We want a vibrating ladybug cat toy for next season: a little red bug that scuttles over tile, laminate and wood floors by itself, so an indoor cat has something to chase while its owner makes dinner. Plan on 300,000 a year. It should look like small prey, so no more than 55 mm long, 23 mm wide and 23 mm high, under 10 g with its battery, and moving at 100 mm/s or better. It'll be batted about, bitten, carried off and dropped from a table, so whatever the cat gets its teeth into should be soft. Expect hair and dust, but no washing.

Power is one 1.5 V alkaline cell of a kind any supermarket sells, and the owner changes it. Reckon on about 0.09 W running and an hour and a half of play per cell. It needs an on/off control. There are children in these homes too: the battery must only come out with a tool, and nothing you undo to reach it may come away as a loose bit. If you end up with a button cell, UL 4200A applies, including its drops.

We're a pet-toy maker with our own tools and assembly benches, and it has to leave our door at about 90 US cents with the cell in. That's tight, so think hard about every part and every minute of handwork. In house we have toolmaking, presses, plastics moulding, printing and painting. Our regular suppliers do castings, turned parts, rubber, wire forms, circuit boards, small motors, gears, fasteners and packaging. Sketch me a layout before you get into details.

**Design reasoning**

**What a 10 g bug has to do**

The toy must shake hard enough to unload its own feet. At an estimated 8 to 9 g it weighs 0.08 to 0.09 N, so the shaking force has to exceed that even on a sagging cell. The other loads are rough handling: bites, bats, and a fall from a table that must not release the battery.

**One cell, and which one**

An AAA weighs about 11.5 g, more than the whole toy may. An AAAA, at about 6.5 g, is 42.5 mm long; in line with a motor and weight of about 14 mm it makes over 56 mm before any walls, past the 55 mm limit. An LR44 button cell weighs 2 g and measures 11.6 x 5.4 mm at its largest. It lies flat behind the motor and brings UL 4200A with it.

The motor draws 60 mA at 1.5 V, which is 0.09 W. An hour and a half takes 0.09 Ah of the cell's nominal 0.16 Ah. That margin is needed, because a button cell gives less than its rating at this drain.

**Shaking it forward**

Wheels would need gearing: 100 mm/s on 10 mm wheels is about 190 rpm, a 47:1 reduction from a 9,000 rpm motor, plus axles that wind up hair. The price has no room for that. Instead, an off-centre weight sits straight on the motor shaft, and rear-swept flexible legs turn the shaking into steps. When the force points down the legs bend and grip; when it points up they spring forward.

A coin-type vibrator laid flat spins about an upright axis and gives no lift. A 6 x 10 mm coreless motor with a horizontal shaft does. Set across the bug, its capsule would be about 17.5 mm wide, and a 2.1 mm leg row on each side makes nearly 22 mm before there is any rim. So the shaft runs lengthwise, weight in the nose.

The half-disc weight has a 3.2 mm radius, 0.3 g of mass and 0.35 g mm of unbalance. At 9,000 rpm (942 rad/s) that gives 0.35e-6 x 942² = 0.31 N. At the 7,000 rpm expected from a cell sagging to 1.3 V it gives 0.19 N, still twice the bug's weight. The same weight scaled to a 4 mm motor would have a fifth of the unbalance, 0.06 N, and could not lift the bug.

Swinging the weight over the top takes 0.0034 mN m, against 0.14 mN m at stall. The overhung shaft sees 0.31 N x 2.1 mm on a 0.8 mm diameter, about 13 MPa. The motor comes with weight and leads fitted, which saves a crimping station.

**Twelve legs and a soft back**

Back, rim and legs are one moulding in 65 Shore A styrenic TPE, so the cat mostly bites rubber and nobody assembles legs. Each leg is 2.1 mm at the root and 1.6 mm at the tip, and curves 2.3 mm rearward over 11.2 mm of height.

At rest each of the twelve legs carries about 7 mN. A leg treated as an 11 mm column, 1.85 mm across with a modulus near 4 MPa, buckles at about 47 mN. On the downstroke the spinning weight adds up to 0.31 N about 10 mm ahead of the front feet, so the front legs take the most and may fold for a moment: shared by only four of them it is 78 mN each, past buckling. The front legs must be made thicker, and that is to be tested.

At 7,000 rpm, 100 mm/s needs 0.86 mm per turn, a swing of about 4.4 degrees at the leg.

Each leg row is parted along the legs' middle planes, between the core and a side slide. The leg grooves are then open for polishing and the toes can vent. The spots and stripe are raised 0.2 mm in the same shot. The head is a separate moulding in the same rubber, but black, trapped by a flange under the back's collar; in ABS it would be hard where the cat bites. Its feelers are lines raised 0.2 mm. A free 0.8 mm stalk would have 0.5 mm² of section and tear at around 5 N, so a cat could bite it off and choke on it, as could a child who finds it.

**A hard capsule, closed before the bug is dressed**

The drive sits in a clear ABS capsule: a tub, a lid parted from it at the height of the motor's axis, and a battery door. Walls are 1 mm with 1 degree of draft. Injection moulding suits the volume, and only the back needs slides.

Moulding the back directly onto the lid would save a gluing step, but it would cover the lid's screws before they could be driven. So the lid goes on with three 1.4 x 5 mm thread-forming screws, the drive is tried, and only then are head and back glued on. A capsule that fails its trial can be reopened; a welded one would be scrap.

**Keeping the motor from rattling**

Any play at the can wastes the shaking. The can lies on two ribs between two bulkheads, with up to 0.1 mm of room at each end. The weight's 0.31 N acts 12.9 mm ahead of the can's rear end and tries to lift its nose. A pad 6.6 mm ahead of that end must resist 0.31 x 12.9 / 6.6 = 0.6 N. A 2 mm EPDM pad in the lid, squeezed 0.4 mm at the can's crown, gives roughly 5 N. The weight has 0.6 mm of room under the lid.

**Circuit without a board**

The circuit is one loop: cell, plus contact, motor, slide switch, minus spring. The switch is a bought SS12D00 pressed into the tub, with its lever through the belly. Both contacts are stamped from stainless spring strip and nickel plated for soldering.

The minus spring's tab lies against the switch's middle pin, so no link wire is needed. The motor's two leads, 20 and 31 mm long, run under the lid and are glued down on a deck that bridges the cell. That leaves three solder joints, all made in the open tub. A reversed cell puts its can on both contacts and drives nothing.

**The battery door**

Two tongues hook the door in front and one screw holds it at the tail. The screw has a 0.9 mm waist. It cuts once through a 1.15 mm hole in the door and then hangs there by its M1.4 machine thread. Cell changes come often, and a boss of plain ABS would be reworked each time until it stripped and let a child reach the cell. So the screw goes 2.3 mm into a brass insert, set with heat into a boss on the lid, and also ties the three shells together at the tail. The insert stands on the tub's floor, so the screw can't draw it out. It is 2.3 mm across and has 0.7 mm of ABS round it. The plus contact stands about 0.2 mm ahead of the boss, so the room for the insert comes from a longer tail.

**Assembly and service**

Everything in the tub goes in from above: switch, plus contact, minus spring (heat-staked), then motor. After soldering come the lid with its insert and pad, and three screws. The cell and door follow from below, then the head and the back from above. The owner changes the cell and nothing else; the glued head and back cover the other screws.

**Check against the brief**

- Size: met. About 46 mm long, 20 mm wide, under 20.5 mm high, against 55, 23 and 23 mm.
- Mass under 10 g: not shown yet. The estimate is 8 to 9 g, and the ring and strap called for below come on top; the parts' masses have to be added up with them, then confirmed on a scale.
- 100 mm/s: to be tested, along with the front legs on the downstroke. One millimetre per turn would give about 117 mm/s at 7,000 rpm.
- Power: met, 0.09 W at 1.5 V.
- An hour and a half per cell: to be tested at this drain. A shorter run would call for a motor that draws less.
- Common 1.5 V cell, and an on/off control: met.
- Soft where bitten: missed in part. Back, rim, legs and head are soft; the belly is hard ABS. The soft head's 0.3 mm flange can fold out of the collar, so whether the glue holds it against a bite is to be tested; a head that comes out needs a deeper flange. A soft skin on the belly would take a second shot on tub and door: would you accept it hard?
- Battery out only with a tool: met in layout. Nothing loose: missed in part; the screw hangs in the door but might be wound out through the thread it has cut, and the door itself comes right off, a piece about 20 mm long. The screw must get a retaining ring on its waist, and the door a thin strap to the tub, folded away in the door's hollow and long enough to let the cell out. The ring can only go on once the screw is through the door. Its seat, in the 0.3 mm of height over the door's land, has to be worked out, and so has a way to fit the door with the screw already hanging in it. The strap still needs an anchor: on the centre line only about 0.7 mm of the tub's underside is free between the cell's pocket and the screw's post. UL 4200A and its drops are to be tested, especially the screw's hold in the door, where the thread overlaps by only 0.125 mm a side. The standard's battery warnings, on toy and pack, have still to be drawn.
- Hair and dust: to be tested. The seams are close, but the 5 x 1.9 mm switch slot is unsealed and must get a shield that slides with the lever.
- 90 cents: not costed; parts and minutes of handwork have to be priced before tools are cut. The direct drive, the ready-fitted motor, the missing board and the back, rim and legs in one moulding serve it; the insert adds to it, and so will the ring and the strap.

Weak spots, all still open:
- A leg tears at around 20 N at its 1.6 mm tip, and a cat could choke on it, as could a child who finds it. A cat can bite harder than that, so the legs must get a thicker tip or a tougher rubber. Whether a cat can then still bite one off is to be tested.
- The last two legs on each side clear the capsule by less than 0.2 mm and may rub when pushed sideways. They must move outward; the width limit leaves room.
- On the smallest LR44 the plus contact presses with only about 0.25 N, an estimate still to be tested. If shaking breaks the contact, its hairpin has to be bent more open.
- Nothing steers the bug. Rubber legs spring back, so whether one that circles can be cured by bending them by hand is to be tested; failing that, the leg lengths are corrected in the mould.

The model that follows has neither strap nor ring. Both hold up its release, and so do the bite tests of legs and head, because they guard a child or the cat.

design.py (build123d, millimetres) builds the pieces and their assembly, and ends with product, the parts list, where each made piece names the folder of its shop programs. Its other words: bodies: what moves as one, the first standing still; joins: how the copies of a body hold; joints: a tree, each at 0 in the pose drawn; holds_by: the pair that keeps a setting, or hand, or load; flexible: thin and springy; stops: copies that meet at the end of a range; rolls: how it runs on the floor; cables: drawn only; order: each copy with the way it comes from, and how far; show: about six seconds of the product at work; set: formed after fitting; along: threaded on before the wire is fixed; limbs: a latch, tab or flap that bends as part of its piece; yearly: how many are made in a year; spec: the ratings, loads, sizes and flows of such a product; turn: leaves its place by turning; lead: screwed in along its way; drives: what moves each axis. Part 1 of 2:

FILE: design.py
"""Vibrating ladybug cat toy: a soft back with twelve legs on a clear capsule that holds the motor, switch and cell.

The head points to -x, so the bug's left side is -y. Each moulding is its skin less its room.
"""

from functools import cache
from math import cos, radians, sin, tan

from build123d import *


SIDES = (1, -1)
UPWARD = (Align.CENTER, Align.CENTER, Align.MIN)
DOWNWARD = (Align.CENTER, Align.CENTER, Align.MAX)

# Hard mouldings
WALL = 1
DRAFT = 1
SLOPE = tan(radians(DRAFT))
LEAD_IN = 0.3
PLAY = 0.1  # on each side of what lies in a moulded seat
CRUSH = 0.04  # on each side of what is pressed into one

# Back: the dome is turned about a line that lies under the rim
RIM_Z, RIM_TOP = 11.2, 12.5
RIM_ROUND, RIM_EDGE = 0.5, 0.3  # above, below
RIM_ROWS = [(-14.5, 7.6), (-10, 8.7), (-4, 9.5), (3, 9.9), (9, 9.9), (14, 9.4), (18, 8.1), (21.3, 4.7), (22.3, 0)]  # x, half width
DOME_AXIS_Z = 10.5
DOME_ROWS = [(-14.5, 7.3), (-10, 8.1), (-4, 9), (3, 9.5), (9, 9.5), (14, 8.9), (18, 7.5), (20.8, 4.7), (21.6, 2)]  # x, radius
DOME_R = max(r for _, r in DOME_ROWS)
DOME_WALL = 1.3
NECK_X, NECK_LEAN = -13.9, 30  # the dome's front edge at the rim, and its lean
COLLAR_R, COLLAR_BLEND = 8, 3
OPENING_NOSE_Y, OPENING_R, OPENING_TAIL_X = 5.5, 7, 15.7  # the opening under the back laps the lid round the cell and the tail
SOCKET_D, FRAME_T = 4, 0.8  # a socket for each of the lid's two pegs, tied to both leg rows by a cross rib
PAD = 0.2  # height of the spots, the stripe and the feelers
SPOTS = [(-5.9, 36, 4.9), (2.9, 38, 3.4), (13.1, 35, 5.9)]  # x, angle from the spine, diameter
SPINE_SPOT_X, SPINE_SPOT_D = 3, 4.9
STRIPE_W, FLARE_X, FLARE_W = 1.1, 10, 8.4

# Legs
LEG_X, LEG_PITCH = -9.8, 4.5
LEG_ROW = [7.3, 7.4, 7.6, 7.8, 8.2, 7.7]  # y of each root; the row bows out to pass a full wall round the cell
LEG_ROOT_D, LEG_TIP_D, LEG_TOE_R = 2.1, 1.6, 0.7
LEG_SWEEP = 23.5  # upright at the root, this far back at the tip
LEG_SPRING, LEG_FLEX = -2, 6  # degrees that a running leg swings forward in the air and bends back under load
STRIDE = 1  # the way made in one turn of the weight: 110 to 150 mm/s

# Head
FEELER_ANGLE, FEELER_W, FEELER_KNOB_D = 23, 0.6, 1  # raised lines
FEELER_NEAR, FEELER_FAR = 2.5, 6  # their ends' distances from the head's axis; the back's collar passes outside them
HEAD_X, HEAD_Z, HEAD_R = -15.6, 12.4, 7
HEAD_REAR = 8.4  # from the crown back under the dome
HEAD_WALL, HEAD_FLANGE, HEAD_FLANGE_H = 0.9, 0.3, 0.6

# Capsule: tub, lid and battery door
SEAM_Z = 10.2  # between tub and lid; the motor's axis lies in it
BELLY_Z, BELLY_ROUND = 4.1, 3.6
FLOOR_Z = 5.2  # the floor is a little thicker than the walls: it leads the melt to the nose
NOSE_X, NOSE_ROUND = -22.9, 3.9
NOSE_Y, FLANK_Y = 4.8, 6.6  # the straight flank, at the nose and at the cell
POCKET_X, POCKET_R = 8.4, 6
BULGE_R = POCKET_R + WALL
TAIL_X, TAIL_R = 16.8, 4.1
DOOR_Z, DOOR_SEAM_Z, DOOR_ROUND, DOOR_GAP = 3.1, 5.4, 2.1, 0.2
DOOR_INSET = SLOPE * (SEAM_Z - DOOR_SEAM_Z)  # the door carries on the tub's draft
DOORWAY_R = BULGE_R - DOOR_INSET + DOOR_GAP
SILL_Z = DOOR_SEAM_Z + WALL  # the tail's floor, and the cell's underside
SILL_R = 7.9  # a step round the doorway
BORE_R = 5.9  # of the cell's pocket, at its top; it widens toward the doorway
BAY_END_X = 3.1  # the switch's room ends before it runs out into wedges
NAIL_X, NAIL_Y, NAIL_D, NAIL_TOP = 13.3, 3.7, 2.8, 9.2  # a notch on each side of the pocket, to lift a cell that sticks
TONGUE_X, TONGUE_Y, TONGUE_W, TONGUE_L = 0.7, 2.3, 3, 4  # the door's two tongues
GUSSET_T = 0.9  # behind both edges of each tongue, back to the cell's seat
WINDOW_TOP = SILL_Z + 2 * PLAY
DOOR_SWING, DOOR_SLIDE = 12, 1.8  # its tail swings down until the screw is clear; then it draws back off its tongues

# Vibration motor: coreless, 6 x 10, shaft 0.8, bought with its weight and two leads fitted
MOTOR_X, MOTOR_D, MOTOR_L = -14.7, 6, 10  # x of the can's front face
MOTOR_END_X = MOTOR_X + MOTOR_L
MOTOR_RPM = 9000
BARREL_R = MOTOR_D / 2 + PLAY  # the lid's room over the can
CRADLE_Y, CRADLE_Z = 2, 8
BUSH_D, BUSH_L, BUSH_NOTCH_D = 2.2, 0.8, 2.5
SHAFT_D, SHAFT_OUT, SHAFT_IN = 0.8, 4.2, 8
MOTOR_TAG_Y, MOTOR_TAG_Z, MOTOR_TAG_L, MOTOR_TAG_W = 0.9, 1.4, 0.5, 0.6  # brush terminals

# Motor pad: 50 Shore A, squeezed a fifth; it presses the can into the cradle with 5 N, against the weight's pry of 0.6 N
CUSHION_X, CUSHION_L, CUSHION_W, CUSHION_T, CUSHION_CORNER = -11.3, 4, 3, 2, 0.5
CUSHION_SQUEEZE, CUSHION_BULGE = 0.4, 0.3
CUSHION_Z = SEAM_Z + MOTOR_D / 2 - CUSHION_SQUEEZE

# Weight: 0.3 g, 0.35 g mm of unbalance, 0.31 N at 9000 rpm against the bug's own 0.09 N
WEIGHT_X, WEIGHT_R, WEIGHT_L = -16.4, 3.2, 2.4  # x of its rear face
HUB_R, HUB_BLEND = 1.2, 0.3
WEIGHT_GAP = 0.6  # to the lid and the bulkhead
CHAMBER_X, CHAMBER_R = WEIGHT_X - WEIGHT_L - WEIGHT_GAP, WEIGHT_R + WEIGHT_GAP

# Slide switch SS12D00, lever down, sliding across the belly
SWITCH_X, SWITCH_Z = -0.6, SEAM_Z - PLAY  # the middle of its base
SWITCH_L, SWITCH_W, SWITCH_H = 8.5, 3.7, 3.5
LEVER_OUT, LEVER_L, LEVER_W, SWITCH_TRAVEL = 4, 2, 1.5, 2
SWITCH_PIN_PITCH, SWITCH_PIN_L, SWITCH_PIN_W, SWITCH_PIN_T = 2.5, 3.2, 0.6, 0.4
SLOT_L, SLOT_W = LEVER_L + SWITCH_TRAVEL + 1, LEVER_W + 4 * PLAY  # for the SS12D00's lever
LEDGE_Y, CHEEK_Z = 2.9, 9.3  # the switch's bed

# Cell: IEC 60086 LR44 at its largest (the smallest is 11.25 x 5), can (plus) down, button (minus) up
CELL_D, CELL_H, CELL_CAN_H = 11.6, 5.4, 4.9
CELL_SEAL_D, CELL_BUTTON_D = 10, 9
CELL_X = POCKET_X - PLAY  # the plus contact pushes it against the pocket's front
CELL_TOP = SILL_Z + CELL_H
SEAT_R = 4  # ring in the door under the cell

# Deck: the tub bridges the cell on two piers. It stops the cell, and carries the minus spring and both leads
DECK_Z, DECK_Y = CELL_TOP + 2 * PLAY, 4.3
DECK_TOP = DECK_Z + WALL
LEAF_SLOT_W, LEAF_SLOT_END_X = 3.8, 11.9  # the minus leaf reaches down through it
NOTCH_X, NOTCH_W = 12.9, 2.8  # and the plus leaf through this
GROOVE_T = 0.4  # for each edge of the plus contact's plate
STUD_X, STUD_Y, STUD_D, STUD_HEAD_D, STUD_HEAD_H = 3.7, 3.1, 1.2, 2, 0.5  # heat-staked over the minus spring's ears

# Screws: pan head, 1.4; the lid's three are thread-forming, and go 3.5 or more into their bosses
SCREW_D, SCREW_L, SCREW_HEAD_D, SCREW_HEAD_H = 1.4, 5, 2.7, 1.15
SCREW_POINT, SCREW_TIP_D = 1.1, 0.3
LID_SCREW_X, LID_SCREW_Y, LID_SCREW_Z = -4, 4.3, 11.7
NOSE_SCREW_X = HEAD_X - HEAD_R + SCREW_HEAD_D / 2  # its head lies in a notch of the bug's head, behind the collar
PILOT_D, PILOT_POINT, TIP_ROOM = 1.1, 1, 0.5  # the blind ones end in a cone, as the screw does
CLEAR_D, HEAD_SEAT_D = 1.6, 3
BOSS_D, SCREW_PAD_L = 2.9, 3.6
# The door's screw is captive: it cuts its way once through a land in the door, which then runs on its waist
DOOR_SCREW_X, DOOR_SCREW_Z = 17.9, 4.4
DOOR_SCREW_L, DOOR_SCREW_PITCH, DOOR_SCREW_POINT, WAIST_D, WAIST_L = 6, 0.3, 0.4, 0.9, 2.7
DOOR_BOSS_D, INSERT_D, INSERT_L = 3.7, 2.3, 3  # its machine thread goes 2.3 into a brass insert in the lid's boss
LAND_D, LAND_T = 1.15, 0.7

# Lid
DOWEL_X, DOWEL_Y, DOWEL_D, DOWEL_L = -12, 3.8, 1, 1.4  # one inside each flank of the tub; the tail's boss is the third
CEILING_Z = 14.6
LID_TOP = CEILING_Z + WALL
LID_ROUND, CHAMBER_ROUND = 1.3, 1.8
DUCT_W, BOX_X, BOX_W = 3.4, -1.4, 7.2  # the leads' way, and the room over the switch
LOFT_X, LOFT_END_X = 0.2, 14.8  # the room over the deck
NICHE_X, NICHE_W = 16, 6  # and over the plus contact
KEEPER_X, KEEPER_Y = 15.4, 1.5  # a block in that niche, which keeps the contact's plate down in its grooves
LAP_TOP, LAP_GAP = 13.2, 0.05  # the wall round the tail to which the back is glued, and the glue's line
WELL_X, WELL_W = 16.9, 4.4  # cores that wall out
PEG_D, PEG_L, PEG_HOLE_L, GLUE_GAP = 2, 2.4, 2.7, 0.2
HEAD_PEG_X, HEAD_PEG_TOP, HEAD_SOCKET_Z = -17, 17.1, 15.2
BACK_PEGS_X, BACK_PEG_L = (-2.8, 11), 2.2

# Contacts: a run is a straight length and the bend after it, positive where it turns to the foot's underside
BEND_RATIO, STRIP_CORNER = 6, 0.15  # inner radius over thickness
ROOT_L, RELIEF_W = 0.3, 0.4
# Minus spring: a bar with two staked ears, a tab that is soldered to the switch's middle pin, and a leaf that ends in a V
MINUS_T, MINUS_X, BAR_L, EAR_L, MINUS_FOOT_W, STUD_HOLE_D = 0.12, 2.2, 1.5, 2.7, 8.4, 1.4  # x of the leaf's root
MINUS_W, MINUS_BEND, MINUS_LEAF, MINUS_VEE, MINUS_TOE = 3.2, 5, 6.5, 38, 0.6
MINUS_FREE = 14  # degrees further than it sits: 1.9 mm and 0.9 N, which push the cell off the plus contact when the door is open
TAB_W, TAB_L, TAB_BEND = 1.2, 1.2, 100
TAB_ROOT = MINUS_X - BAR_L - (BEND_RATIO + 1) * MINUS_T - SWITCH_X - SWITCH_PIN_T / 2
VEE_DROP = DECK_TOP - CELL_TOP - MINUS_LEAF * sin(radians(MINUS_BEND)) - (2 * BEND_RATIO + 1) * MINUS_T * (1 - cos(radians(MINUS_VEE)))
MINUS_RUNS = [(ROOT_L, MINUS_BEND), (MINUS_LEAF, MINUS_VEE - MINUS_BEND), (VEE_DROP / sin(radians(MINUS_VEE)), -2 * MINUS_VEE), (MINUS_TOE, 0)]
MINUS_FINGERS = [(0, 1, 0, MINUS_W, MINUS_RUNS), (-BAR_L, -1, 0, TAB_W, [(TAB_ROOT, TAB_BEND), (TAB_L, 0)])]  # root, way along x, y, width, runs
# Plus contact: an arched plate with barbed edges, a lug with an eye, and a hairpin whose knee meets the can 0.8 under its shoulder
PLUS_T, PLUS_X, PLUS_Z = 0.1, 15.8, 10.6  # the plate's rear face and upper edge
PLATE_W, PLATE_H, ARCH_W, BRIDGE_H = 5.6, 3.4, 2.8, 1.8
BARB, BARB_L, BARB_X = 0.2, 0.7, -2.4  # how far it stands out, its ramp, and its place under the upper edge
PLUS_W, PLUS_TOP, PLUS_LEAN, KNEE_Z, PLUS_RAMP, PLUS_TOE = 2, 13.7, 3, 10.1, 40, 2.1  # the toe ends behind the pocket's wall, free or fitted
PLUS_FREE = -12  # degrees by which the free hairpin is more open: 0.7 mm and 0.55 N; 0.25 N on the smallest cell
PLUS_R = (BEND_RATIO + 1) * PLUS_T  # outside its bends
PLUS_LEAF = (PLUS_TOP - PLUS_R - KNEE_Z) / cos(radians(PLUS_LEAN))
PLUS_CROWN = PLUS_X - CELL_X - CELL_D / 2 - 2 * PLUS_R - PLUS_LEAF * sin(radians(PLUS_LEAN))
PLUS_RUNS = [(PLUS_TOP - PLUS_R - PLUS_Z, 90), (PLUS_CROWN, 90 - PLUS_LEAN), (PLUS_LEAF, PLUS_LEAN + PLUS_RAMP), (PLUS_TOE, 0)]
LUG_W, LUG_L, LUG_Z, EYE_D = 1.4, 2.6, 13.5, 0.7  # it lies flat over the deck
LUG_Y, EYE_X = (PLATE_W - LUG_W) / 2, PLUS_X - PLUS_R - LUG_L + LUG_W / 2
LUG_RUNS = [(LUG_Z - PLUS_R - PLUS_Z, 90), (LUG_L, 0)]
PLUS_FINGERS = [(0, 1, 0, PLUS_W, PLUS_RUNS), (0, 1, -LUG_Y, LUG_W, LUG_RUNS)]
# Half of each foot's outline, from its upper or rear edge round to the other
MINUS_FOOT = [(0, MINUS_W / 2 + RELIEF_W), (EAR_L, MINUS_W / 2 + RELIEF_W), (EAR_L, MINUS_FOOT_W / 2), (-BAR_L, MINUS_FOOT_W / 2)]
PLUS_FOOT = [(0, PLATE_W / 2), (BARB_X, PLATE_W / 2), (BARB_X, PLATE_W / 2 + BARB), (BARB_X - BARB_L, PLATE_W / 2),
             (-PLATE_H, PLATE_W / 2), (-PLATE_H, ARCH_W / 2), (-BRIDGE_H, ARCH_W / 2)]
WIRE_D, WIRE_BEND = 0.54, 1.7  # 32 AWG

NECK = Plane((NECK_X, 0, RIM_TOP), z_dir=(cos(radians(NECK_LEAN)), 0, -sin(radians(NECK_LEAN))))
MOTOR_AXIS = Axis((0, 0, SEAM_Z), (1, 0, 0))
LID_SCREWS = [*[(LID_SCREW_X, side * LID_SCREW_Y, LID_SCREW_Z) for side in SIDES], (NOSE_SCREW_X, 0, RIM_Z)]
LEGS = {f"{name} leg {k + 1}": (LEG_X + k * LEG_PITCH, side * y, RIM_Z) for name, side in (("right", 1), ("left", -1)) for k, y in enumerate(LEG_ROW)}


# ---------------------------------------------------------------- features that the mouldings share

def drafted(outline, start, end):
    """The outline, laid at z = start, drawn to z = end and narrowing by the draft."""
    plane = Plane((0, 0, start), (1, 0, 0), (0, 0, 1 if end > start else -1))
    with BuildPart() as prism:
        with BuildSketch(plane):
            add(outline if end > start else outline.mirror(Plane.XZ))
        extrude(amount=abs(end - start), taper=DRAFT)
    return prism.part


def rib(xs, ys, root, tip, edge=0.0):
    """A drafted block from z = root to z = tip, where it spans xs and ys; edge rounds all of it but the root."""
    spread = 2 * SLOPE * abs(tip - root)
    with BuildSketch() as outline:
        with Locations((sum(xs) / 2, sum(ys) / 2)):
            Rectangle(abs(xs[1] - xs[0]) + spread, abs(ys[1] - ys[0]) + spread)
    with BuildPart() as block:
        add(drafted(outline.sketch, root, tip))
        if edge:
            fillet(block.edges().filter_by(lambda line: abs(line.center().Z - root) > PLAY), edge)
    return block.part


def post(at, d, root, tip, lead=0.0, flare=0.0, slope=SLOPE):
    """A round boss, peg or cored hole from z = root to z = tip, where it is d across; lead chamfers the tip, flare the root."""
    way, r_root = (1 if tip > root else -1), d / 2 + slope * abs(tip - root)
    foot = [(r_root + flare, root), (r_root, root + way * flare)] if flare else [(r_root, root)]
    crown = [(d / 2, tip - way * lead), (d / 2 - lead, tip)] if lead else [(d / 2, tip)]
    with BuildPart() as turned:
        with BuildSketch(Plane((*at, 0), (1, 0, 0), (0, -1, 0))):
            with BuildLine():
                Polyline((0, root), *foot, *crown, (0, tip), close=True)
            make_face()
        revolve(axis=Axis((*at, 0), (0, 0, 1)))
    return turned.part


def front_plan(inset=0.0, nose_y=NOSE_Y, flank_y=FLANK_Y):
    """The blunt nose and the two straight flanks, back to the middle of the cell."""
    with BuildSketch() as plan:
        with BuildLine():
            Polyline((NOSE_X + inset, inset - nose_y), (POCKET_X, inset - flank_y), (POCKET_X, flank_y - inset), (NOSE_X + inset, nose_y - inset), close=True)
        make_face()
        fillet(plan.vertices().group_by(Axis.X)[0], NOSE_ROUND - inset)
    return plan.sketch


def rear_plan(inset=0.0, cell_r=BULGE_R, tail_x=TAIL_X):
    """An egg: round about the cell, with two long arcs into the round tail."""
    r, t, run = cell_r - inset, TAIL_R - inset, tail_x - POCKET_X
    long_r = (run**2 + r**2 - t**2) / (2 * (r - t))
    joint = Vector(tail_x, 0) + Vector(run, long_r - r).normalized() * t
    with BuildSketch() as plan:
        with BuildLine():
            ThreePointArc((POCKET_X, r), (POCKET_X - r, 0), (POCKET_X, -r))
            for side in SIDES:
                TangentArc((POCKET_X, side * r), (joint.X, side * joint.Y), tangent=(1, 0))
            ThreePointArc(joint, (tail_x + t, 0), (joint.X, -joint.Y))
        make_face()
    return plan.sketch


def barrel(x0, x1, r, front_round=0.0):
    """The upper half of a cylinder about the motor's axis; its ends are drafted."""
    with BuildPart() as half:
        with BuildSketch(Plane.XY.offset(SEAM_Z)) as section:
            with BuildLine():
                Polyline((x0, 0), (x1, 0), (x1, r), (x0, r), close=True)
            make_face()
            if front_round:
                fillet(section.vertices().group_by(Axis.Y)[-1].sort_by(Axis.X)[0], front_round)
        revolve(axis=MOTOR_AXIS, revolution_arc=180)
        add(rib((x0 + SLOPE * r, x1 - SLOPE * r), (-2 * r, 2 * r), SEAM_Z, SEAM_Z + r + 0.1), mode=Mode.INTERSECT)
    return half.part


def cushion_hump(wall, longer=0.0):
    """The pocket of the motor's pad, larger all round by wall."""
    half_l, half_w = CUSHION_L / 2 + CUSHION_BULGE + wall, CUSHION_W / 2 + CUSHION_BULGE + wall
    return rib((CUSHION_X - half_l, CUSHION_X + half_l + longer), (-half_w, half_w), SEAM_Z, CUSHION_Z + CUSHION_T + wall, LID_ROUND - WALL + wall)


# ---------------------------------------------------------------- back

def dome(grow=0.0):
    """The back's dome, a half turn about its axis, larger all round by grow."""
    profile = Edge.make_spline([Vector(row) for row in DOME_ROWS], [Vector(5, 1), Vector(0, -1)])
    rows = [profile @ (k / 12) + (profile % (k / 12)).rotate(Axis.Z, 90) * grow for k in range(13)]
    with BuildPart() as turned:
        with BuildSketch(Plane.XY.offset(DOME_AXIS_Z)):
            with BuildLine():
                Spline(rows, tangents=[profile % 0, profile % 1])
                Polyline(rows[-1], (rows[-1].X, 0), (rows[0].X, 0), rows[0])
            make_face()
        revolve(axis=Axis((0, 0, DOME_AXIS_Z), (1, 0, 0)), revolution_arc=180)
    return turned.part


def markings():
    """The raised spots and the spine stripe that flares at the tail."""
    tail_x = RIM_ROWS[-1][0]
    with BuildPart() as pads:
        with BuildSketch(Plane.XY.offset(DOME_AXIS_Z + 1)):
            with BuildLine():
                Polyline((FLARE_X, STRIPE_W / 2), (NECK_X, STRIPE_W / 2), (NECK_X, -STRIPE_W / 2), (FLARE_X, -STRIPE_W / 2))
                for side in SIDES:
                    TangentArc((FLARE_X, side * STRIPE_W / 2), (tail_x, side * FLARE_W / 2), tangent=(1, 0))
                Line((tail_x, FLARE_W / 2), (tail_x, -FLARE_W / 2))
            make_face()
            with Locations((SPINE_SPOT_X, 0)):
                Circle(SPINE_SPOT_D / 2)
        extrude(amount=DOME_R)
        for x, angle, d in SPOTS:
            with Locations(*[Location((x, 0, DOME_AXIS_Z), (side * angle, 0, 0)) for side in SIDES]):
                with Locations((0, 0, DOME_R)):
                    Cylinder(d / 2, DOME_R / 2)
        add(dome(PAD), mode=Mode.INTERSECT)
    return pads.part


def leg():
    """One tapered leg along an arc, from its root at the origin down to the floor."""
    sweep_angle = radians(LEG_SWEEP)
    toe = LEG_TOE_R * (1 - cos(sweep_angle)) + (LEG_TIP_D / 2 - LEG_TOE_R) * sin(sweep_angle)
    bow = (RIM_Z - toe) / sin(sweep_angle)
    with BuildPart() as limb:
        for share in (-0.06, 0.25, 0.5, 0.75, 1):
            a = sweep_angle * share
            with BuildSketch(Plane((bow * (1 - cos(a)), 0, -bow * sin(a)), (0, 1, 0), (sin(a), 0, -cos(a)))):
                Circle((LEG_ROOT_D + (LEG_TIP_D - LEG_ROOT_D) * share) / 2)
        loft()
        fillet(limb.faces().filter_by(GeomType.PLANE).sort_by(Axis.Z)[0].edges(), LEG_TOE_R)
    return limb.part


@cache
def back_skin():
    with BuildPart() as shell:
        add(dome())
        add(markings())
        split(bisect_by=Plane.XY.offset(RIM_TOP - RIM_ROUND))
        split(bisect_by=NECK)
    with BuildPart() as skin:
        with BuildSketch(Plane.XY.offset(RIM_Z)) as rim:
            with BuildLine():
                edge = Spline(RIM_ROWS + [(x, -y) for x, y in RIM_ROWS[-2::-1]])
                Line(edge @ 0, edge @ 1)
            make_face()
            with Locations((HEAD_X, 0)):
                Circle(COLLAR_R)
            fillet(rim.vertices().filter_by(lambda corner: abs(corner.Y) > 1), COLLAR_BLEND)
        extrude(amount=RIM_TOP - RIM_Z)
        fillet(skin.edges().group_by(Axis.Z)[-1], RIM_ROUND)
        fillet(skin.faces().sort_by(Axis.Z)[0].edges(), RIM_EDGE)
        add(shell.part)
        one_leg = leg()
        with Locations(*LEGS.values()):
            add(one_leg)
    return skin.part


@cache
def back_room():
    """The hollow for the lid, with two plain sockets for its pegs, and the seat of the head."""
    top = DOME_AXIS_Z + DOME_R
    with BuildPart() as room:
        add(drafted(front_plan(0, OPENING_NOSE_Y, OPENING_R - 2 * PLAY), RIM_Z, top))
        add(drafted(rear_plan(0, OPENING_R, OPENING_TAIL_X), RIM_Z, top))
        add(dome(-DOME_WALL), mode=Mode.INTERSECT)
        for x in BACK_PEGS_X:
            add(post((x, 0), SOCKET_D, top, LID_TOP), mode=Mode.SUBTRACT)
            add(rib((x - FRAME_T / 2, x + FRAME_T / 2), (-DOME_R, DOME_R), top, LID_TOP), mode=Mode.SUBTRACT)
            add(post((x, 0), PEG_D + GLUE_GAP, LID_TOP, LID_TOP + BACK_PEG_L + GLUE_GAP, flare=LEAD_IN))
        add(head_form())
    return room.part


def make_back():
    with BuildPart() as back:
        add(back_skin())
        add(back_room(), mode=Mode.SUBTRACT)
    return back.part


# ---------------------------------------------------------------- head

def head_plan(inset=0.0):
    """Half of the head's outline: round in front, longer behind."""
    r, rear = HEAD_R - inset, HEAD_REAR - inset
    with BuildSketch() as plan:
        with BuildLine():
            CenterArc((HEAD_X, 0), r, 90, 90)
            EllipticalCenterArc((HEAD_X, 0), rear, r, start_angle=0, arc_size=90)
            Line((HEAD_X - r, 0), (HEAD_X + rear, 0))
        make_face()
    return plan.sketch


def head_dome(inset=0.0):
    """The head's dome on its short skirt."""
    with BuildPart() as cap:
        with BuildSketch(Plane.XY.offset(HEAD_Z)):
            add(head_plan(inset))
        revolve(axis=Axis((0, 0, HEAD_Z), (1, 0, 0)), revolution_arc=180)
        extrude(cap.faces().filter_by(Plane.XY), amount=HEAD_Z - RIM_Z, dir=(0, 0, -1))
    return cap.part


@cache
def head_form():
    """The head with the flange that the back's collar traps."""
    with BuildPart() as form:
        with BuildSketch(Plane.XY.offset(RIM_Z)):
            add(head_plan(-HEAD_FLANGE))
            mirror(about=Plane.XZ)
        extrude(amount=HEAD_FLANGE_H)
        add(head_dome())
    return form.part


@cache
def head_room():
    """The hollow with the socket for the lid's peg, the arch over the motor and its pad, and the notch over the nose screw."""
    with BuildPart() as room:
        add(head_dome(HEAD_WALL))
        add(post((HEAD_PEG_X, 0), PEG_D + GLUE_GAP + 2 * WALL, HEAD_Z + HEAD_R, HEAD_SOCKET_Z), mode=Mode.SUBTRACT)
        add(post((HEAD_PEG_X, 0), PEG_D + GLUE_GAP, HEAD_SOCKET_Z, HEAD_SOCKET_Z + PEG_HOLE_L, flare=LEAD_IN, slope=0))
        add(barrel(HEAD_X, HEAD_X + HEAD_REAR + 1, BARREL_R + WALL + 2 * PLAY))
        add(cushion_hump(WALL + 2 * PLAY, 1))
        add(rib((NOSE_SCREW_X - HEAD_SEAT_D, NOSE_SCREW_X), (-HEAD_SEAT_D / 2, HEAD_SEAT_D / 2), RIM_Z, RIM_Z + SCREW_HEAD_H + PLAY))
        split(bisect_by=Plane.XY.offset(RIM_Z))
    return room.part


def feelers():
    """Two raised lines that fan out over the head's front, each with a knob at its end."""
    with BuildPart() as lines:
        with Locations(*[Location((HEAD_X, 0, HEAD_Z + 1), (0, 0, 180 + side * FEELER_ANGLE)) for side in SIDES]):
            with Locations((FEELER_NEAR, 0, 0)):
                Box(FEELER_FAR - FEELER_NEAR, FEELER_W, HEAD_R, align=(Align.MIN, Align.CENTER, Align.MIN))
            with Locations((FEELER_FAR, 0, 0)):
                Cylinder(FEELER_KNOB_D / 2, HEAD_R, align=UPWARD)
        add(head_dome(-PAD), mode=Mode.INTERSECT)
    return lines.part


def make_head():
    with BuildPart() as head:
        add(head_form())
        add(feelers())
        add(head_room(), mode=Mode.SUBTRACT)
    return head.part


# ---------------------------------------------------------------- tub

def belly(inset=0.0):
    """The round-bottomed front of the tub."""
    with BuildPart() as front:
        add(drafted(front_plan(inset), SEAM_Z, FLOOR_Z if inset else BELLY_Z))
        fillet(front.faces().sort_by(Axis.Z)[0].edges().sort_by(Axis.X)[:-1], BELLY_ROUND - inset)
    return front.part


def tongue_windows():
    """Where the door's tongues pass under the pocket's wall."""
    with BuildPart() as windows:
        with Locations(*[(TONGUE_X - 3 * PLAY, side * TONGUE_Y, FLOOR_Z) for side in SIDES]):
            Box(TONGUE_L, TONGUE_W + 2 * PLAY, WINDOW_TOP - FLOOR_Z, align=(Align.MIN, Align.CENTER, Align.MIN))
    return windows.part


def pocket():
    """The cell's room, from the doorway up to the deck."""
    return post((POCKET_X, 0), 2 * BORE_R, DOOR_SEAM_Z, DECK_Z, flare=LEAD_IN, slope=SLOPE / 2)


def deck(staked):
    """The pocket's wall, carried up in front and behind and roofed. Not staked, its studs stand straight, as they are moulded."""
    with BuildPart() as bridge:
        add(post((POCKET_X, 0), 2 * (BORE_R + WALL), SEAM_Z, DECK_TOP))
        add(rib((0, DOOR_SCREW_X), (-DECK_Y, DECK_Y), SEAM_Z, DECK_TOP), mode=Mode.INTERSECT)
        with Locations(*[(STUD_X, side * STUD_Y, DECK_TOP + MINUS_T) for side in SIDES]):
            Cylinder(STUD_D / 2, MINUS_T, align=DOWNWARD)
            if staked:
                Cylinder(STUD_HEAD_D / 2, STUD_HEAD_H, align=UPWARD)
            else:
                Cylinder(STUD_D / 2, STUD_HEAD_H * (STUD_HEAD_D / STUD_D) ** 2, align=UPWARD)
    return bridge.part


def tub_skin(staked=True):
    with BuildPart() as skin:
        add(belly())
        with Locations((POCKET_X, 0, DOOR_SEAM_Z)):
            Cylinder(DOORWAY_R, DOOR_SEAM_Z - DOOR_Z, align=DOWNWARD, mode=Mode.SUBTRACT)
        add(drafted(rear_plan(), SEAM_Z, DOOR_SEAM_Z))
        add(deck(staked))
        add(pocket(), mode=Mode.SUBTRACT)
        for side in SIDES:
            add(post((NAIL_X, side * NAIL_Y), NAIL_D, DOOR_SEAM_Z, NAIL_TOP, lead=LEAD_IN), mode=Mode.SUBTRACT)
        add(tongue_windows(), mode=Mode.SUBTRACT)
        with BuildSketch(Plane.XY.offset(BELLY_Z)):
            with Locations((SWITCH_X, 0)):
                RectangleRounded(SLOT_W, SLOT_L, 2 * PLAY)
        extrude(amount=SILL_Z - BELLY_Z, mode=Mode.SUBTRACT)
        add(post((DOOR_SCREW_X, 0), CLEAR_D, DOOR_SEAM_Z, SILL_Z, flare=LEAD_IN, slope=0), mode=Mode.SUBTRACT)
    return skin.part


def contact_seats():
    """The slot for the minus leaf, the notch and grooves for the plus contact, and the socket for the lid's boss."""
    groove_y = PLATE_W / 2 + BARB - CRUSH
    with BuildPart() as seats:
        add(rib((0, LEAF_SLOT_END_X), (-LEAF_SLOT_W / 2, LEAF_SLOT_W / 2), DECK_TOP, DECK_Z))
        add(rib((NOTCH_X, DOOR_SCREW_X), (-NOTCH_W / 2, NOTCH_W / 2), DECK_TOP, SILL_Z))
        with Locations((PLUS_X, 0, PLUS_Z - PLATE_H)):
            Box(GROOVE_T, 2 * groove_y, SEAM_Z - PLUS_Z + PLATE_H, align=(Align.MAX, Align.CENTER, Align.MIN))
        add(post((DOOR_SCREW_X, 0), DOOR_BOSS_D + 2 * PLAY, SEAM_Z, SILL_Z))
        add(pocket(), mode=Mode.SUBTRACT)
    return seats.part


@cache
def tub_room():
    across = (-2 * BULGE_R, 2 * BULGE_R)
    front_wall, rear_wall = MOTOR_X - PLAY, MOTOR_END_X + PLAY
    switch_z = SWITCH_Z - SWITCH_H
    ease = SLOPE * (CHEEK_Z - switch_z) - CRUSH  # at the tips of the ribs that grip the switch's foot
    ledge = (SWITCH_X - WALL / 2, SWITCH_X + WALL / 2)
    with BuildPart() as cradle:  # two ribs that carry the can
        for side in SIDES:
            add(rib((front_wall, rear_wall), (side * CRADLE_Y - WALL / 2, side * CRADLE_Y + WALL / 2), BELLY_Z, CRADLE_Z))
        with Locations((MOTOR_X + MOTOR_L / 2, 0, SEAM_Z)):
            Cylinder(MOTOR_D / 2, 2 * MOTOR_L, rotation=(0, 90, 0), mode=Mode.SUBTRACT)
    with BuildPart() as sill:  # joins the belly to the pocket's wall
        add(post((POCKET_X, 0), 2 * SILL_R, BELLY_Z, SILL_Z, slope=0))
        add(tongue_windows(), mode=Mode.SUBTRACT)
        add(post((POCKET_X, 0), 2 * DOORWAY_R, BELLY_Z, SILL_Z, slope=0))
    with BuildPart() as lands:  # flats on the floor, where the door's tongues lie
        add(tongue_windows())
        add(post((POCKET_X, 0), 2 * DOORWAY_R, BELLY_Z, SEAM_Z, slope=0), mode=Mode.SUBTRACT)
    with BuildPart() as room:
        add(belly(WALL))
        add(lands.part)
        add(rib((BAY_END_X, TAIL_X), across, BELLY_Z, SEAM_Z), mode=Mode.SUBTRACT)
        add(post((POCKET_X, 0), 2 * BULGE_R, SILL_Z, SEAM_Z), mode=Mode.SUBTRACT)
        add(sill.part, mode=Mode.SUBTRACT)
        # the motor's bed: a bulkhead at each end of the can, the front one notched for its bush
        add(cradle.part, mode=Mode.SUBTRACT)
        for bulkhead in ((front_wall - WALL, front_wall), (rear_wall, rear_wall + WALL)):
            add(rib(bulkhead, across, BELLY_Z, SEAM_Z), mode=Mode.SUBTRACT)
        with Locations((front_wall - WALL / 2, 0, SEAM_Z)):
            Cylinder(BUSH_NOTCH_D / 2, 2 * WALL, rotation=(0, 90, 0))
        # the switch's bed: a ledge at each end, and a rib on each of its four sides, between which it is pressed
        for side in SIDES:
            add(rib(ledge, (side * LEDGE_Y, side * BULGE_R), BELLY_Z, switch_z), mode=Mode.SUBTRACT)
            add(rib(ledge, (side * (SWITCH_L / 2 + ease), side * BULGE_R), BELLY_Z, CHEEK_Z, LEAD_IN), mode=Mode.SUBTRACT)
        add(rib((rear_wall + PLAY, SWITCH_X - SWITCH_W / 2 - ease), (-WALL / 2, WALL / 2), BELLY_Z, CHEEK_Z, LEAD_IN), mode=Mode.SUBTRACT)
        add(rib((SWITCH_X + SWITCH_W / 2 + ease, POCKET_X), (-WALL / 2, WALL / 2), SILL_Z, CHEEK_Z, LEAD_IN), mode=Mode.SUBTRACT)
        # bosses for the lid's screws
        for *at, seat in LID_SCREWS:
            floor = seat - SCREW_L - TIP_ROOM
            add(post(at, BOSS_D, BELLY_Z, SEAM_Z), mode=Mode.SUBTRACT)
            add(post(at, PILOT_D, SEAM_Z, floor + PILOT_POINT, flare=LEAD_IN, slope=SLOPE / 2))
            with Locations((*at, floor)):
                Cone(SCREW_TIP_D / 2, PILOT_D / 2, PILOT_POINT, align=UPWARD)
        add(contact_seats())
    return room.part


def make_tub(staked=True):
    with BuildPart() as tub:
        add(tub_skin(staked))
        add(tub_room(), mode=Mode.SUBTRACT)
    return tub.part


# ---------------------------------------------------------------- lid

def hood(wall):
    """The lid's humps over weight, motor, pad, leads, switch, deck, cell and plus contact; without a wall, the room under them."""
    top, edge = CEILING_Z + wall, LID_ROUND - WALL + wall
    with BuildPart() as cap:
        add(post((POCKET_X, 0), 2 * (POCKET_R + wall - PLAY), SEAM_Z, top))
        fillet(cap.faces().sort_by(Axis.Z)[-1].edges(), edge)
    with BuildPart() as humps:
        add(cap.part)
        for x0, x1, width in ((MOTOR_END_X, POCKET_X, DUCT_W), (BOX_X, POCKET_X, BOX_W), (LOFT_X, LOFT_END_X, 2 * (DECK_Y + PLAY)), (POCKET_X, NICHE_X, NICHE_W)):
            add(rib((x0 - wall, x1 + wall), (-width / 2 - wall, width / 2 + wall), SEAM_Z, top, edge))
        add(barrel(MOTOR_X - PLAY - wall / 2, MOTOR_END_X + PLAY + wall, BARREL_R + wall))
        add(cushion_hump(wall))
        add(barrel(CHAMBER_X - wall, WEIGHT_X + WEIGHT_GAP + wall, CHAMBER_R + wall, CHAMBER_ROUND - WALL + wall))
    return humps.part


@cache
def lid_skin():
    with BuildPart() as pad:  # under the heads of the two middle screws
        extrude(Plane.XY.offset(SEAM_Z) * front_plan(), amount=LID_SCREW_Z - SEAM_Z)
        add(rib((LID_SCREW_X - SCREW_PAD_L / 2, LID_SCREW_X + SCREW_PAD_L / 2), (-BULGE_R, BULGE_R), SEAM_Z, LID_SCREW_Z), mode=Mode.INTERSECT)
    with BuildPart() as lap:  # fills the back's opening round the cell and the tail
        add(drafted(rear_plan(LAP_GAP, OPENING_R, OPENING_TAIL_X), RIM_Z, LAP_TOP))
        chamfer(lap.faces().sort_by(Axis.Z)[-1].edges(), LEAD_IN)
    with BuildPart() as well:
        add(drafted(rear_plan(WALL, OPENING_R, OPENING_TAIL_X), LAP_TOP, RIM_Z))
        add(rib((WELL_X, RIM_ROWS[-1][0]), (-WELL_W / 2, WELL_W / 2), LAP_TOP, RIM_Z), mode=Mode.INTERSECT)
    with BuildPart() as skin:
        with BuildSketch(Plane.XY.offset(SEAM_Z)):
            add(front_plan())
            add(rear_plan())
        extrude(amount=RIM_Z - SEAM_Z)
        add(lap.part)
        add(well.part, mode=Mode.SUBTRACT)
        add(hood(WALL))
        add(pad.part)
        with Locations(*LID_SCREWS):
            Cylinder(HEAD_SEAT_D / 2, LID_TOP - SEAM_Z, align=UPWARD, mode=Mode.SUBTRACT)
        for x in BACK_PEGS_X:
            add(post((x, 0), PEG_D, LID_TOP, LID_TOP + BACK_PEG_L, lead=LEAD_IN))
        add(post((HEAD_PEG_X, 0), PEG_D, HEAD_PEG_TOP - PEG_L, HEAD_PEG_TOP, lead=LEAD_IN, slope=0))
        for side in SIDES:
            add(post((DOWEL_X, side * DOWEL_Y), DOWEL_D, SEAM_Z, SEAM_Z - DOWEL_L, lead=LEAD_IN, slope=0))
        add(post((DOOR_SCREW_X, 0), DOOR_BOSS_D, SEAM_Z, SILL_Z, lead=2 * PLAY))  # locates the tail, and takes the insert for the door's screw
    return skin.part


@cache
def lid_room():
    with BuildPart() as room:
        add(hood(0))
        add(barrel(WEIGHT_X, MOTOR_X + 1, BUSH_NOTCH_D / 2))
        add(rib((KEEPER_X, DOOR_SCREW_X), (-KEEPER_Y, -NICHE_W), LID_TOP, PLUS_Z + PLAY), mode=Mode.SUBTRACT)
        for *at, seat in LID_SCREWS:
            add(post(at, CLEAR_D, SEAM_Z, seat, slope=0))
        add(post((DOOR_SCREW_X, 0), INSERT_D - 2 * CRUSH, SILL_Z, SILL_Z + INSERT_L, slope=0))
        add(post((DOOR_SCREW_X, 0), CLEAR_D, SILL_Z, RIM_Z, slope=0))  # for the screw's end
    return room.part


def make_lid():
    with BuildPart() as lid:
        add(lid_skin())
        add(lid_room(), mode=Mode.SUBTRACT)
    return lid.part


# ---------------------------------------------------------------- battery door

def dish(inset=0.0):
    with BuildPart() as bowl:
        add(drafted(rear_plan(DOOR_INSET + inset), DOOR_SEAM_Z, DOOR_Z + inset))
        fillet(bowl.faces().sort_by(Axis.Z)[0].edges(), DOOR_ROUND - inset)
    return bowl.part


def cell_seat():
    with BuildPart() as ring:
        with BuildSketch(Plane.XY.offset(DOOR_Z + WALL / 2)):
            with Locations((POCKET_X, 0)):
                Circle(SEAT_R)
                Circle(SEAT_R - WALL, mode=Mode.SUBTRACT)
        extrude(amount=SILL_Z - DOOR_Z - WALL / 2)
        chamfer(ring.faces().sort_by(Axis.Z)[-1].outer_wire().edges(), 0.2)
    return ring.part


def gussets():
    """They tie the tongues to the dish's floor and the cell's seat."""
    with BuildPart() as ribs:
        with BuildSketch(Plane.XY.offset(DOOR_Z + WALL / 2)):
            with Locations(*[(0, side * TONGUE_Y) for side in SIDES]):
                with GridLocations(0, TONGUE_W - GUSSET_T, 1, 2):
                    Rectangle(POCKET_X, GUSSET_T, align=(Align.MIN, Align.CENTER))
            with Locations((POCKET_X, 0)):
                Circle(POCKET_R + PLAY, mode=Mode.INTERSECT)
                Circle(SEAT_R - WALL / 2, mode=Mode.SUBTRACT)
        extrude(amount=SILL_Z - DOOR_Z - WALL / 2)
    return ribs.part


def tongues():
    under = FLOOR_Z + PLAY
    with BuildPart() as pair:
        with Locations(*[(TONGUE_X, side * TONGUE_Y, under) for side in SIDES]):
            Box(TONGUE_L, TONGUE_W, SILL_Z - under, align=(Align.MIN, Align.CENTER, Align.MIN))
        chamfer(pair.edges().filter_by(Axis.Y).group_by(Axis.X)[0].group_by(Axis.Z)[-1], LEAD_IN)
        with Locations((POCKET_X, 0, DOOR_Z)):
            Cylinder(POCKET_R, SILL_Z, align=UPWARD, mode=Mode.SUBTRACT)
    return pair.part


@cache
def door_skin():
    with BuildPart() as skin:
        add(dish())
        add(cell_seat())
        add(tongues())
        add(gussets())
        with Locations(Plane((DOOR_SCREW_X, 0, DOOR_Z), z_dir=(0, 0, -1))):
            CounterBoreHole(LAND_D / 2, HEAD_SEAT_D / 2, DOOR_SCREW_Z - DOOR_Z)
    return skin.part


@cache
def door_room():
    with BuildPart() as room:
        add(dish(WALL))
        add(cell_seat(), mode=Mode.SUBTRACT)
        add(gussets(), mode=Mode.SUBTRACT)
        add(post((DOOR_SCREW_X, 0), HEAD_SEAT_D + 2 * WALL, DOOR_Z, DOOR_SEAM_Z), mode=Mode.SUBTRACT)
        add(post((DOOR_SCREW_X, 0), CLEAR_D, DOOR_SEAM_Z, DOOR_SCREW_Z + LAND_T, slope=0))  # the screw's thread draws back into it
    return room.part


def make_door():
    with BuildPart() as door:
        add(door_skin())
        add(door_room(), mode=Mode.SUBTRACT)
    return door.part


# ---------------------------------------------------------------- contacts and pad

def finger(root, way, runs, thickness):
    """The side view of a bent strip that leaves the foot at x = root toward way * x; the foot's upper face lies on z = 0."""
    with BuildSketch() as side_view:
        with BuildLine():
            ends = []
            for depth in (0, thickness):  # its two faces
                here, heading = Vector(root, -depth), Vector(way, 0)
                for length, bend in runs:
                    here = Line(here, here + heading * length) @ 1
                    if bend:
                        arc = JernArc(here, heading, BEND_RATIO * thickness + (thickness - depth if bend > 0 else depth), -way * bend)
                        here, heading = arc @ 1, arc % 1
                ends.append(here)
            Line(*ends)
            Line((root, 0), (root, -thickness))
        make_face()
    return side_view.sketch


def contact(foot, fingers, thickness):
    """A flat foot with its bent fingers."""
    with BuildPart() as strip:
        with BuildSketch():
            with BuildLine():
                Polyline([(x, side * y) for side in SIDES for x, y in foot[::side]], close=True)
            make_face()
        extrude(amount=thickness, dir=(0, 0, -1))
        for root, way, y, width, runs in fingers:
            with BuildSketch(Plane.XZ.offset(-y)):
                add(finger(root, way, runs, thickness))
            extrude(amount=width / 2, both=True)
    return strip.part


def strip_corners(strip, thickness):
    return strip.edges().filter_by(GeomType.LINE).filter_by(lambda edge: abs(edge.length - thickness) < 1e-6)


def make_minus_spring():
    with BuildPart() as spring:
        add(contact(MINUS_FOOT, MINUS_FINGERS, MINUS_T))
        fillet(strip_corners(spring, MINUS_T), STRIP_CORNER)
        with Locations(*[(STUD_X - MINUS_X, side * STUD_Y) for side in SIDES]):
            Hole(STUD_HOLE_D / 2, MINUS_T)
    return spring.part


def make_plus_contact():
    """The plate's upper edge lies on x = 0; fitted, +x points up and +z to the tail."""
    with BuildPart() as clip:
        add(contact(PLUS_FOOT, PLUS_FINGERS, PLUS_T))
        corners = strip_corners(clip, PLUS_T)
        barbs = corners.filter_by(lambda edge: abs(edge.center().Y) > LUG_Y and PLAY - PLATE_H < edge.center().X < -PLAY)
        fillet(corners - barbs, STRIP_CORNER)
        with Locations(Plane((LUG_Z - PLUS_Z, -LUG_Y, EYE_X - PLUS_X), z_dir=(1, 0, 0))):
            Hole(EYE_D / 2, 2 * PLUS_T)
    return clip.part


def make_motor_pad():
    """As cut, before the can squeezes it."""
    with BuildPart() as pad:
        with BuildSketch():
            RectangleRounded(CUSHION_L, CUSHION_W, CUSHION_CORNER)
        extrude(amount=CUSHION_T)
    return pad.part


# ---------------------------------------------------------------- bought parts

def make_motor_can():
    """The front face lies on z = 0 and the shaft points to +z."""
    with BuildPart() as can:
        Cylinder(MOTOR_D / 2, MOTOR_L, align=DOWNWARD)
        fillet(can.edges().group_by(Axis.Z)[-1], 0.4)
        Cylinder(BUSH_D / 2, BUSH_L, align=UPWARD)
        with Locations((0, 0, -MOTOR_L)):
            Cylinder(MOTOR_D / 2 - 0.5, 0.2, align=UPWARD, mode=Mode.SUBTRACT)  # the brush cap lies inside the rolled rim
        with Locations(*[(MOTOR_TAG_Z, side * MOTOR_TAG_Y, -MOTOR_L - MOTOR_TAG_L) for side in SIDES]):
            Box(MOTOR_TAG_W, MOTOR_TAG_W, 2 * MOTOR_TAG_L, align=UPWARD)
        with Locations((0, 0, BUSH_L)):
            Hole(SHAFT_D / 2 + 0.02, BUSH_L + SHAFT_IN + PLAY)
    return can.part


def make_motor_shaft():
    with BuildPart() as shaft:
        with Locations((0, 0, SHAFT_OUT)):
            Cylinder(SHAFT_D / 2, SHAFT_OUT + SHAFT_IN, align=DOWNWARD)
        chamfer(shaft.edges().group_by(Axis.Z)[-1], 0.1)
    return shaft.part


def make_weight():
    """A half disc with a hub, as the motor's maker crimps it onto the shaft."""
    with BuildPart() as weight:
        with BuildSketch() as outline:
            Circle(WEIGHT_R)
            split(bisect_by=Plane.YZ, keep=Keep.BOTTOM)
            Circle(HUB_R)
            fillet(outline.vertices().filter_by(lambda corner: abs(corner.Y) > 1), HUB_BLEND)
        extrude(amount=WEIGHT_L)
        Hole(SHAFT_D / 2)
    return weight.part


def make_switch_body():
    """The base lies on z = 0; the lever points to +z and slides along x."""
    with BuildPart() as body:
        Box(SWITCH_L - 0.4, SWITCH_W - 0.4, SWITCH_H, align=UPWARD)
        with Locations((0, 0, SWITCH_H)):
            Box(SWITCH_L, SWITCH_W, SWITCH_H - 0.8, align=DOWNWARD)  # steel frame
            Box(LEVER_L + SWITCH_TRAVEL, LEVER_W + 0.2, 1, align=DOWNWARD, mode=Mode.SUBTRACT)
        with GridLocations(SWITCH_PIN_PITCH, 0, 3, 1):
            Box(SWITCH_PIN_W, SWITCH_PIN_T, SWITCH_PIN_L, align=DOWNWARD)
    return body.part


def make_switch_lever():
    with BuildPart() as lever:
        with Locations((-SWITCH_TRAVEL / 2, 0, SWITCH_H - 0.95)):
            Box(LEVER_L, LEVER_W, LEVER_OUT + 0.95, align=UPWARD)
        fillet(lever.faces().sort_by(Axis.Z)[-1].edges(), 0.3)
    return lever.part


def make_cell():
    with BuildPart() as cell:
        Cylinder(CELL_D / 2, CELL_CAN_H, align=UPWARD)
        fillet(cell.edges().filter_by(GeomType.CIRCLE), 0.4)
        with Locations((0, 0, CELL_CAN_H)):
            Cylinder(CELL_SEAL_D / 2, 0.2, align=DOWNWARD, mode=Mode.SUBTRACT)  # the seal between can and button
        Cylinder(CELL_BUTTON_D / 2, CELL_H, align=UPWARD)
        fillet(cell.edges().group_by(Axis.Z)[-1], 0.25)
    return cell.part


def pan_screw(length, point, tip_d):
    with BuildPart() as screw:
        Cylinder(SCREW_HEAD_D / 2, SCREW_HEAD_H, align=UPWARD)
        fillet(screw.edges().group_by(Axis.Z)[-1], 0.55)
        Cylinder(SCREW_D / 2, length - point, align=DOWNWARD)
        with Locations((0, 0, -length)):
            Cone(tip_d / 2, SCREW_D / 2, point, align=UPWARD)
        with BuildSketch(Plane.XY.offset(SCREW_HEAD_H)):  # cross recess
            Rectangle(1.5, 0.35)
            Rectangle(0.35, 1.5)
        extrude(amount=-0.7, mode=Mode.SUBTRACT)
    return screw.part


def make_screw():
    return pan_screw(SCREW_L, SCREW_POINT, SCREW_TIP_D)


def make_insert():
    """Its lower end lies on z = 0."""
    with BuildPart() as insert:
        Cylinder(INSERT_D / 2, INSERT_L, align=UPWARD)
        Hole(PILOT_D / 2)
    return insert.part


def make_door_screw():
    """Waisted between its head and its thread."""
    with BuildPart() as screw:
        add(pan_screw(DOOR_SCREW_L, DOOR_SCREW_POINT, WAIST_D))
        Cylinder(SCREW_D, WAIST_L, align=DOWNWARD, mode=Mode.SUBTRACT)
        Cylinder(WAIST_D / 2, WAIST_L, align=DOWNWARD)
    return screw.part

AS_DRAWN = Location((0, 0, 0))
MOTOR_PLACE = Location((MOTOR_X, 0, SEAM_Z), (0, -90, 0))
SWITCH_PLACE = Location((SWITCH_X, 0, SWITCH_Z), (180, 0, 90))

if __name__ == "__main__":
    screw = make_screw()
    assembly = Compound(children=[
        AS_DRAWN * make_tub(),  # Tub-1
        AS_DRAWN * make_lid(),  # Lid-1
        AS_DRAWN * make_door(),  # Battery door-1
        AS_DRAWN * make_back(),  # Back-1
        AS_DRAWN * make_head(),  # Head-1
        MOTOR_PLACE * make_motor_can(),  # Motor can-1
        MOTOR_PLACE * make_motor_shaft(),  # Motor shaft-1
        Location((WEIGHT_X, 0, SEAM_Z), (0, -90, 0)) * make_weight(),  # Weight-1
        Location((CUSHION_X, 0, CUSHION_Z)) * make_motor_pad(),  # Motor pad-1
        SWITCH_PLACE * make_switch_body(),  # Switch body-1
        SWITCH_PLACE * make_switch_lever(),  # Switch lever-1
        Location((MINUS_X, 0, DECK_TOP + MINUS_T)) * make_minus_spring(),  # Minus spring-1
        Location((PLUS_X, 0, PLUS_Z), (180, 90, 0)) * make_plus_contact(),  # Plus contact-1
        Location((CELL_X, 0, SILL_Z)) * make_cell(),  # Cell-1
        *[Location(at) * screw for at in LID_SCREWS],  # Screw
        Location((DOOR_SCREW_X, 0, DOOR_SCREW_Z), (180, 0, 0)) * make_door_screw(),  # Door screw-1
        Location((DOOR_SCREW_X, 0, SILL_Z)) * make_insert(),  # Insert-1
    ])

MOTOR = "coreless vibration motor 6 x 10 with eccentric weight and two leads, 1.5 V, 60 mA, 9000 rpm"
SWITCH = "slide switch SPDT, 8.5 x 3.7, 2 mm travel, lever 4"
CELL = "alkaline button cell LR44, 1.5 V, 0.16 Ah"
TAG_X, TAG_Z = MOTOR_END_X + MOTOR_TAG_L, SEAM_Z + MOTOR_TAG_Z
LEAD_Z = CEILING_Z - WIRE_D  # the leads cross the switch's pins and the staked heads just under the lid
LAID_Z = DECK_TOP + WIRE_D / 2  # and their slack lies on the deck
LOOP_Y = -MOTOR_TAG_Y - WIRE_BEND  # the middle of the blue lead's loop
ON_PIN_Y = -SWITCH_PIN_PITCH - (SWITCH_PIN_W + WIRE_D) / 2  # beside the pin that the slider joins to the middle one
AFT, FORE, DOWN = [1, 0, 0], [-1, 0, 0], [0, 0, -1]
HALF_TURNS = 61
RUN = [{"move": {"motor": 180 * k, "roll": STRIDE * (k // 2), **{name: 0 if k % 2 else LEG_FLEX for name in LEGS}}, "seconds": 0.3 if k <= 6 else 0.05, "steady": True}
       for k in range(1, HALF_TURNS + 1)]

product = {
    "name": "Vibrating ladybug cat toy",
    "yearly": 300000,
    "pieces": {
        "Tub": {"folder": "tub", "material": "ABS", "finish": "clear", "set": True},
        "Lid": {"folder": "lid", "material": "ABS", "finish": "clear"},
        "Battery door": {"folder": "door", "material": "ABS", "finish": "clear"},
        "Back": {"folder": "back", "material": "TPE", "finish": "#ee1410 plastic"},
        "Head": {"folder": "head", "material": "TPE", "finish": "black plastic"},
        "Minus spring": {"folder": "minus_spring", "material": "stainless spring steel 301", "finish": "nickel", "flexible": True},
        "Plus contact": {"folder": "plus_contact", "material": "stainless spring steel 301", "finish": "nickel", "flexible": True},
        "Motor pad": {"folder": "motor_pad", "material": "rubber EPDM", "finish": "black rubber"},
        "Motor can": {"bought": MOTOR, "material": "steel, nickel plated", "finish": "nickel", "grams": 1.1},
        "Motor shaft": {"bought": MOTOR, "material": "stainless steel", "finish": "steel", "grams": 0.06},
        "Weight": {"bought": MOTOR, "material": "sintered steel", "finish": "steel", "grams": 0.3},
        "Switch body": {"bought": SWITCH, "material": "zinc steel", "finish": "blackened steel", "grams": 0.24},
        "Switch lever": {"bought": SWITCH, "material": "pom", "finish": "black plastic", "grams": 0.04},
        "Cell": {"bought": CELL, "material": "nickel steel", "finish": "steel", "grams": 2},
        "Screw": {"bought": f"TAPPING {SCREW_D}x{SCREW_L}"},
        "Insert": {"bought": f"brass heat-set insert M{SCREW_D}, {INSERT_D} x {INSERT_L}", "material": "brass", "finish": "brass", "grams": 0.08},
        "Door screw": {"bought": f"captive machine screw M{SCREW_D} x {DOOR_SCREW_L}, pan head, waisted", "material": "zinc steel", "finish": "zinc steel", "grams": 0.09,
                       "threads": [{"male": True, "d": SCREW_D, "pitch": -DOOR_SCREW_PITCH, "from": [0, 0, -WAIST_L], "to": [0, 0, -DOOR_SCREW_L]}]},
    },
    "bodies": {"capsule": ["Tub-1"], "rotor": ["Motor shaft-1", "Weight-1"], "slider": ["Switch lever-1"]},
    "joins": [
        ["Weight-1", "Motor shaft-1", "crimp"],  # as bought
        ["Switch body-1", "Tub-1", "press"],
        ["Tub-1", "Minus spring-1", "stake"],
        ["Minus spring-1", "Switch body-1", "solder"],
        ["Insert-1", "Lid-1", "press"],  # with heat
        ["Motor pad-1", "Lid-1", "glue"],  # by its self-adhesive back
        ["Head-1", "Lid-1", "glue"],
        # Back and head are a styrenic TPE (SBS), which cyanoacrylate bonds to ABS. The back's laps lie in shear: two pegs, the wall round cell and tail, and the head
        ["Back-1", "Lid-1", "glue"],
        ["Back-1", "Head-1", "glue"],
    ],
    "joints": [
        {"name": "motor", "type": "hinge", "on": "capsule", "moves": "rotor", "at": [MOTOR_X, 0, SEAM_Z], "axis": [1, 0, 0]},
        {"name": "switch", "type": "slide", "on": "capsule", "moves": "slider", "at": [SWITCH_X, 0, SWITCH_Z - SWITCH_H], "axis": [0, -1, 0],
         "range": [0, SWITCH_TRAVEL], "holds_by": ["Switch lever-1", "Switch body-1"]},
    ],
    "stops": [{"joint": "switch", "at": at, "between": ["Switch lever-1", "Switch body-1"]} for at in (0, SWITCH_TRAVEL)],
    "limbs": [{"name": name, "of": "Back-1", "box": [[x - 1.2, y - 1.2, -0.1], [x + 3.2, y + 1.2, z - 0.1]], "at": [x, y, z], "axis": [0, -1, 0], "range": [LEG_SPRING, LEG_FLEX]}
              for name, (x, y, z) in LEGS.items()],
    # 10 ohms and 0.95 mN m per A: 60 mA running, 150 mA stalled; no gearing, brake or encoder.
    # The ratings are at 1.5 V; the cell sags to about 1.3 V under load, which gives 7000 rpm and 0.19 N
    "drives": [{"joint": "motor", "by": ["Motor can-1", "Motor shaft-1"], "rated": 0.00005, "peak": 0.00014, "speed": MOTOR_RPM * 6}],
    # One rail: the LR44 cell, 1.5 V, 60 mA (150 mA at the start). There is no board, driver or sensor; the switch (0.5 A) is the stop.
    # It needs no fuse: the cell's own resistance limits a short to about 0.5 A. A reversed cell lays its can on both contacts, and drives nothing.
    # Can (plus) > plus contact > red lead > motor > blue lead > switch end pin > switch middle pin > minus spring > button (minus).
    # Both leads come on the motor, 20 and 31 long, and a dab of glue holds each on the deck. The three solder joints and the dabs are not drawn
    "cables": [
        {"d": WIRE_D, "finish": "red plastic", "through": [  # red lead
            ["capsule", [TAG_X, MOTOR_TAG_Y, TAG_Z], AFT],
            ["capsule", [LOFT_X, MOTOR_TAG_Y, LEAD_Z], AFT],
            ["capsule", [STUD_X + STUD_HEAD_D / 2, STUD_Y, LEAD_Z], AFT],
            ["capsule", [POCKET_X, STUD_Y, LAID_Z], AFT],
            ["capsule", [EYE_X, LUG_Y, LUG_Z + WIRE_D / 2], AFT]]},
        {"d": WIRE_D, "finish": "blue plastic", "through": [  # blue lead
            ["capsule", [TAG_X, -MOTOR_TAG_Y, TAG_Z], AFT],
            ["capsule", [LOFT_X, -MOTOR_TAG_Y, LEAD_Z], AFT],
            ["capsule", [POCKET_X, LOOP_Y + WIRE_BEND, LAID_Z], AFT],
            ["capsule", [POCKET_X + WIRE_BEND, LOOP_Y, LAID_Z], [0, -1, 0]],
            ["capsule", [POCKET_X, LOOP_Y - WIRE_BEND, LAID_Z], FORE],
            ["capsule", [STUD_X + STUD_HEAD_D / 2, ON_PIN_Y, LEAD_Z], FORE],
            ["capsule", [SWITCH_X + WIRE_BEND, ON_PIN_Y, LEAD_Z], FORE],
            ["capsule", [SWITCH_X, ON_PIN_Y, LEAD_Z - WIRE_BEND], DOWN],
            ["capsule", [SWITCH_X, ON_PIN_Y, SWITCH_Z + SWITCH_PIN_L / 4], DOWN]]},  # lapped along the pin
    ],
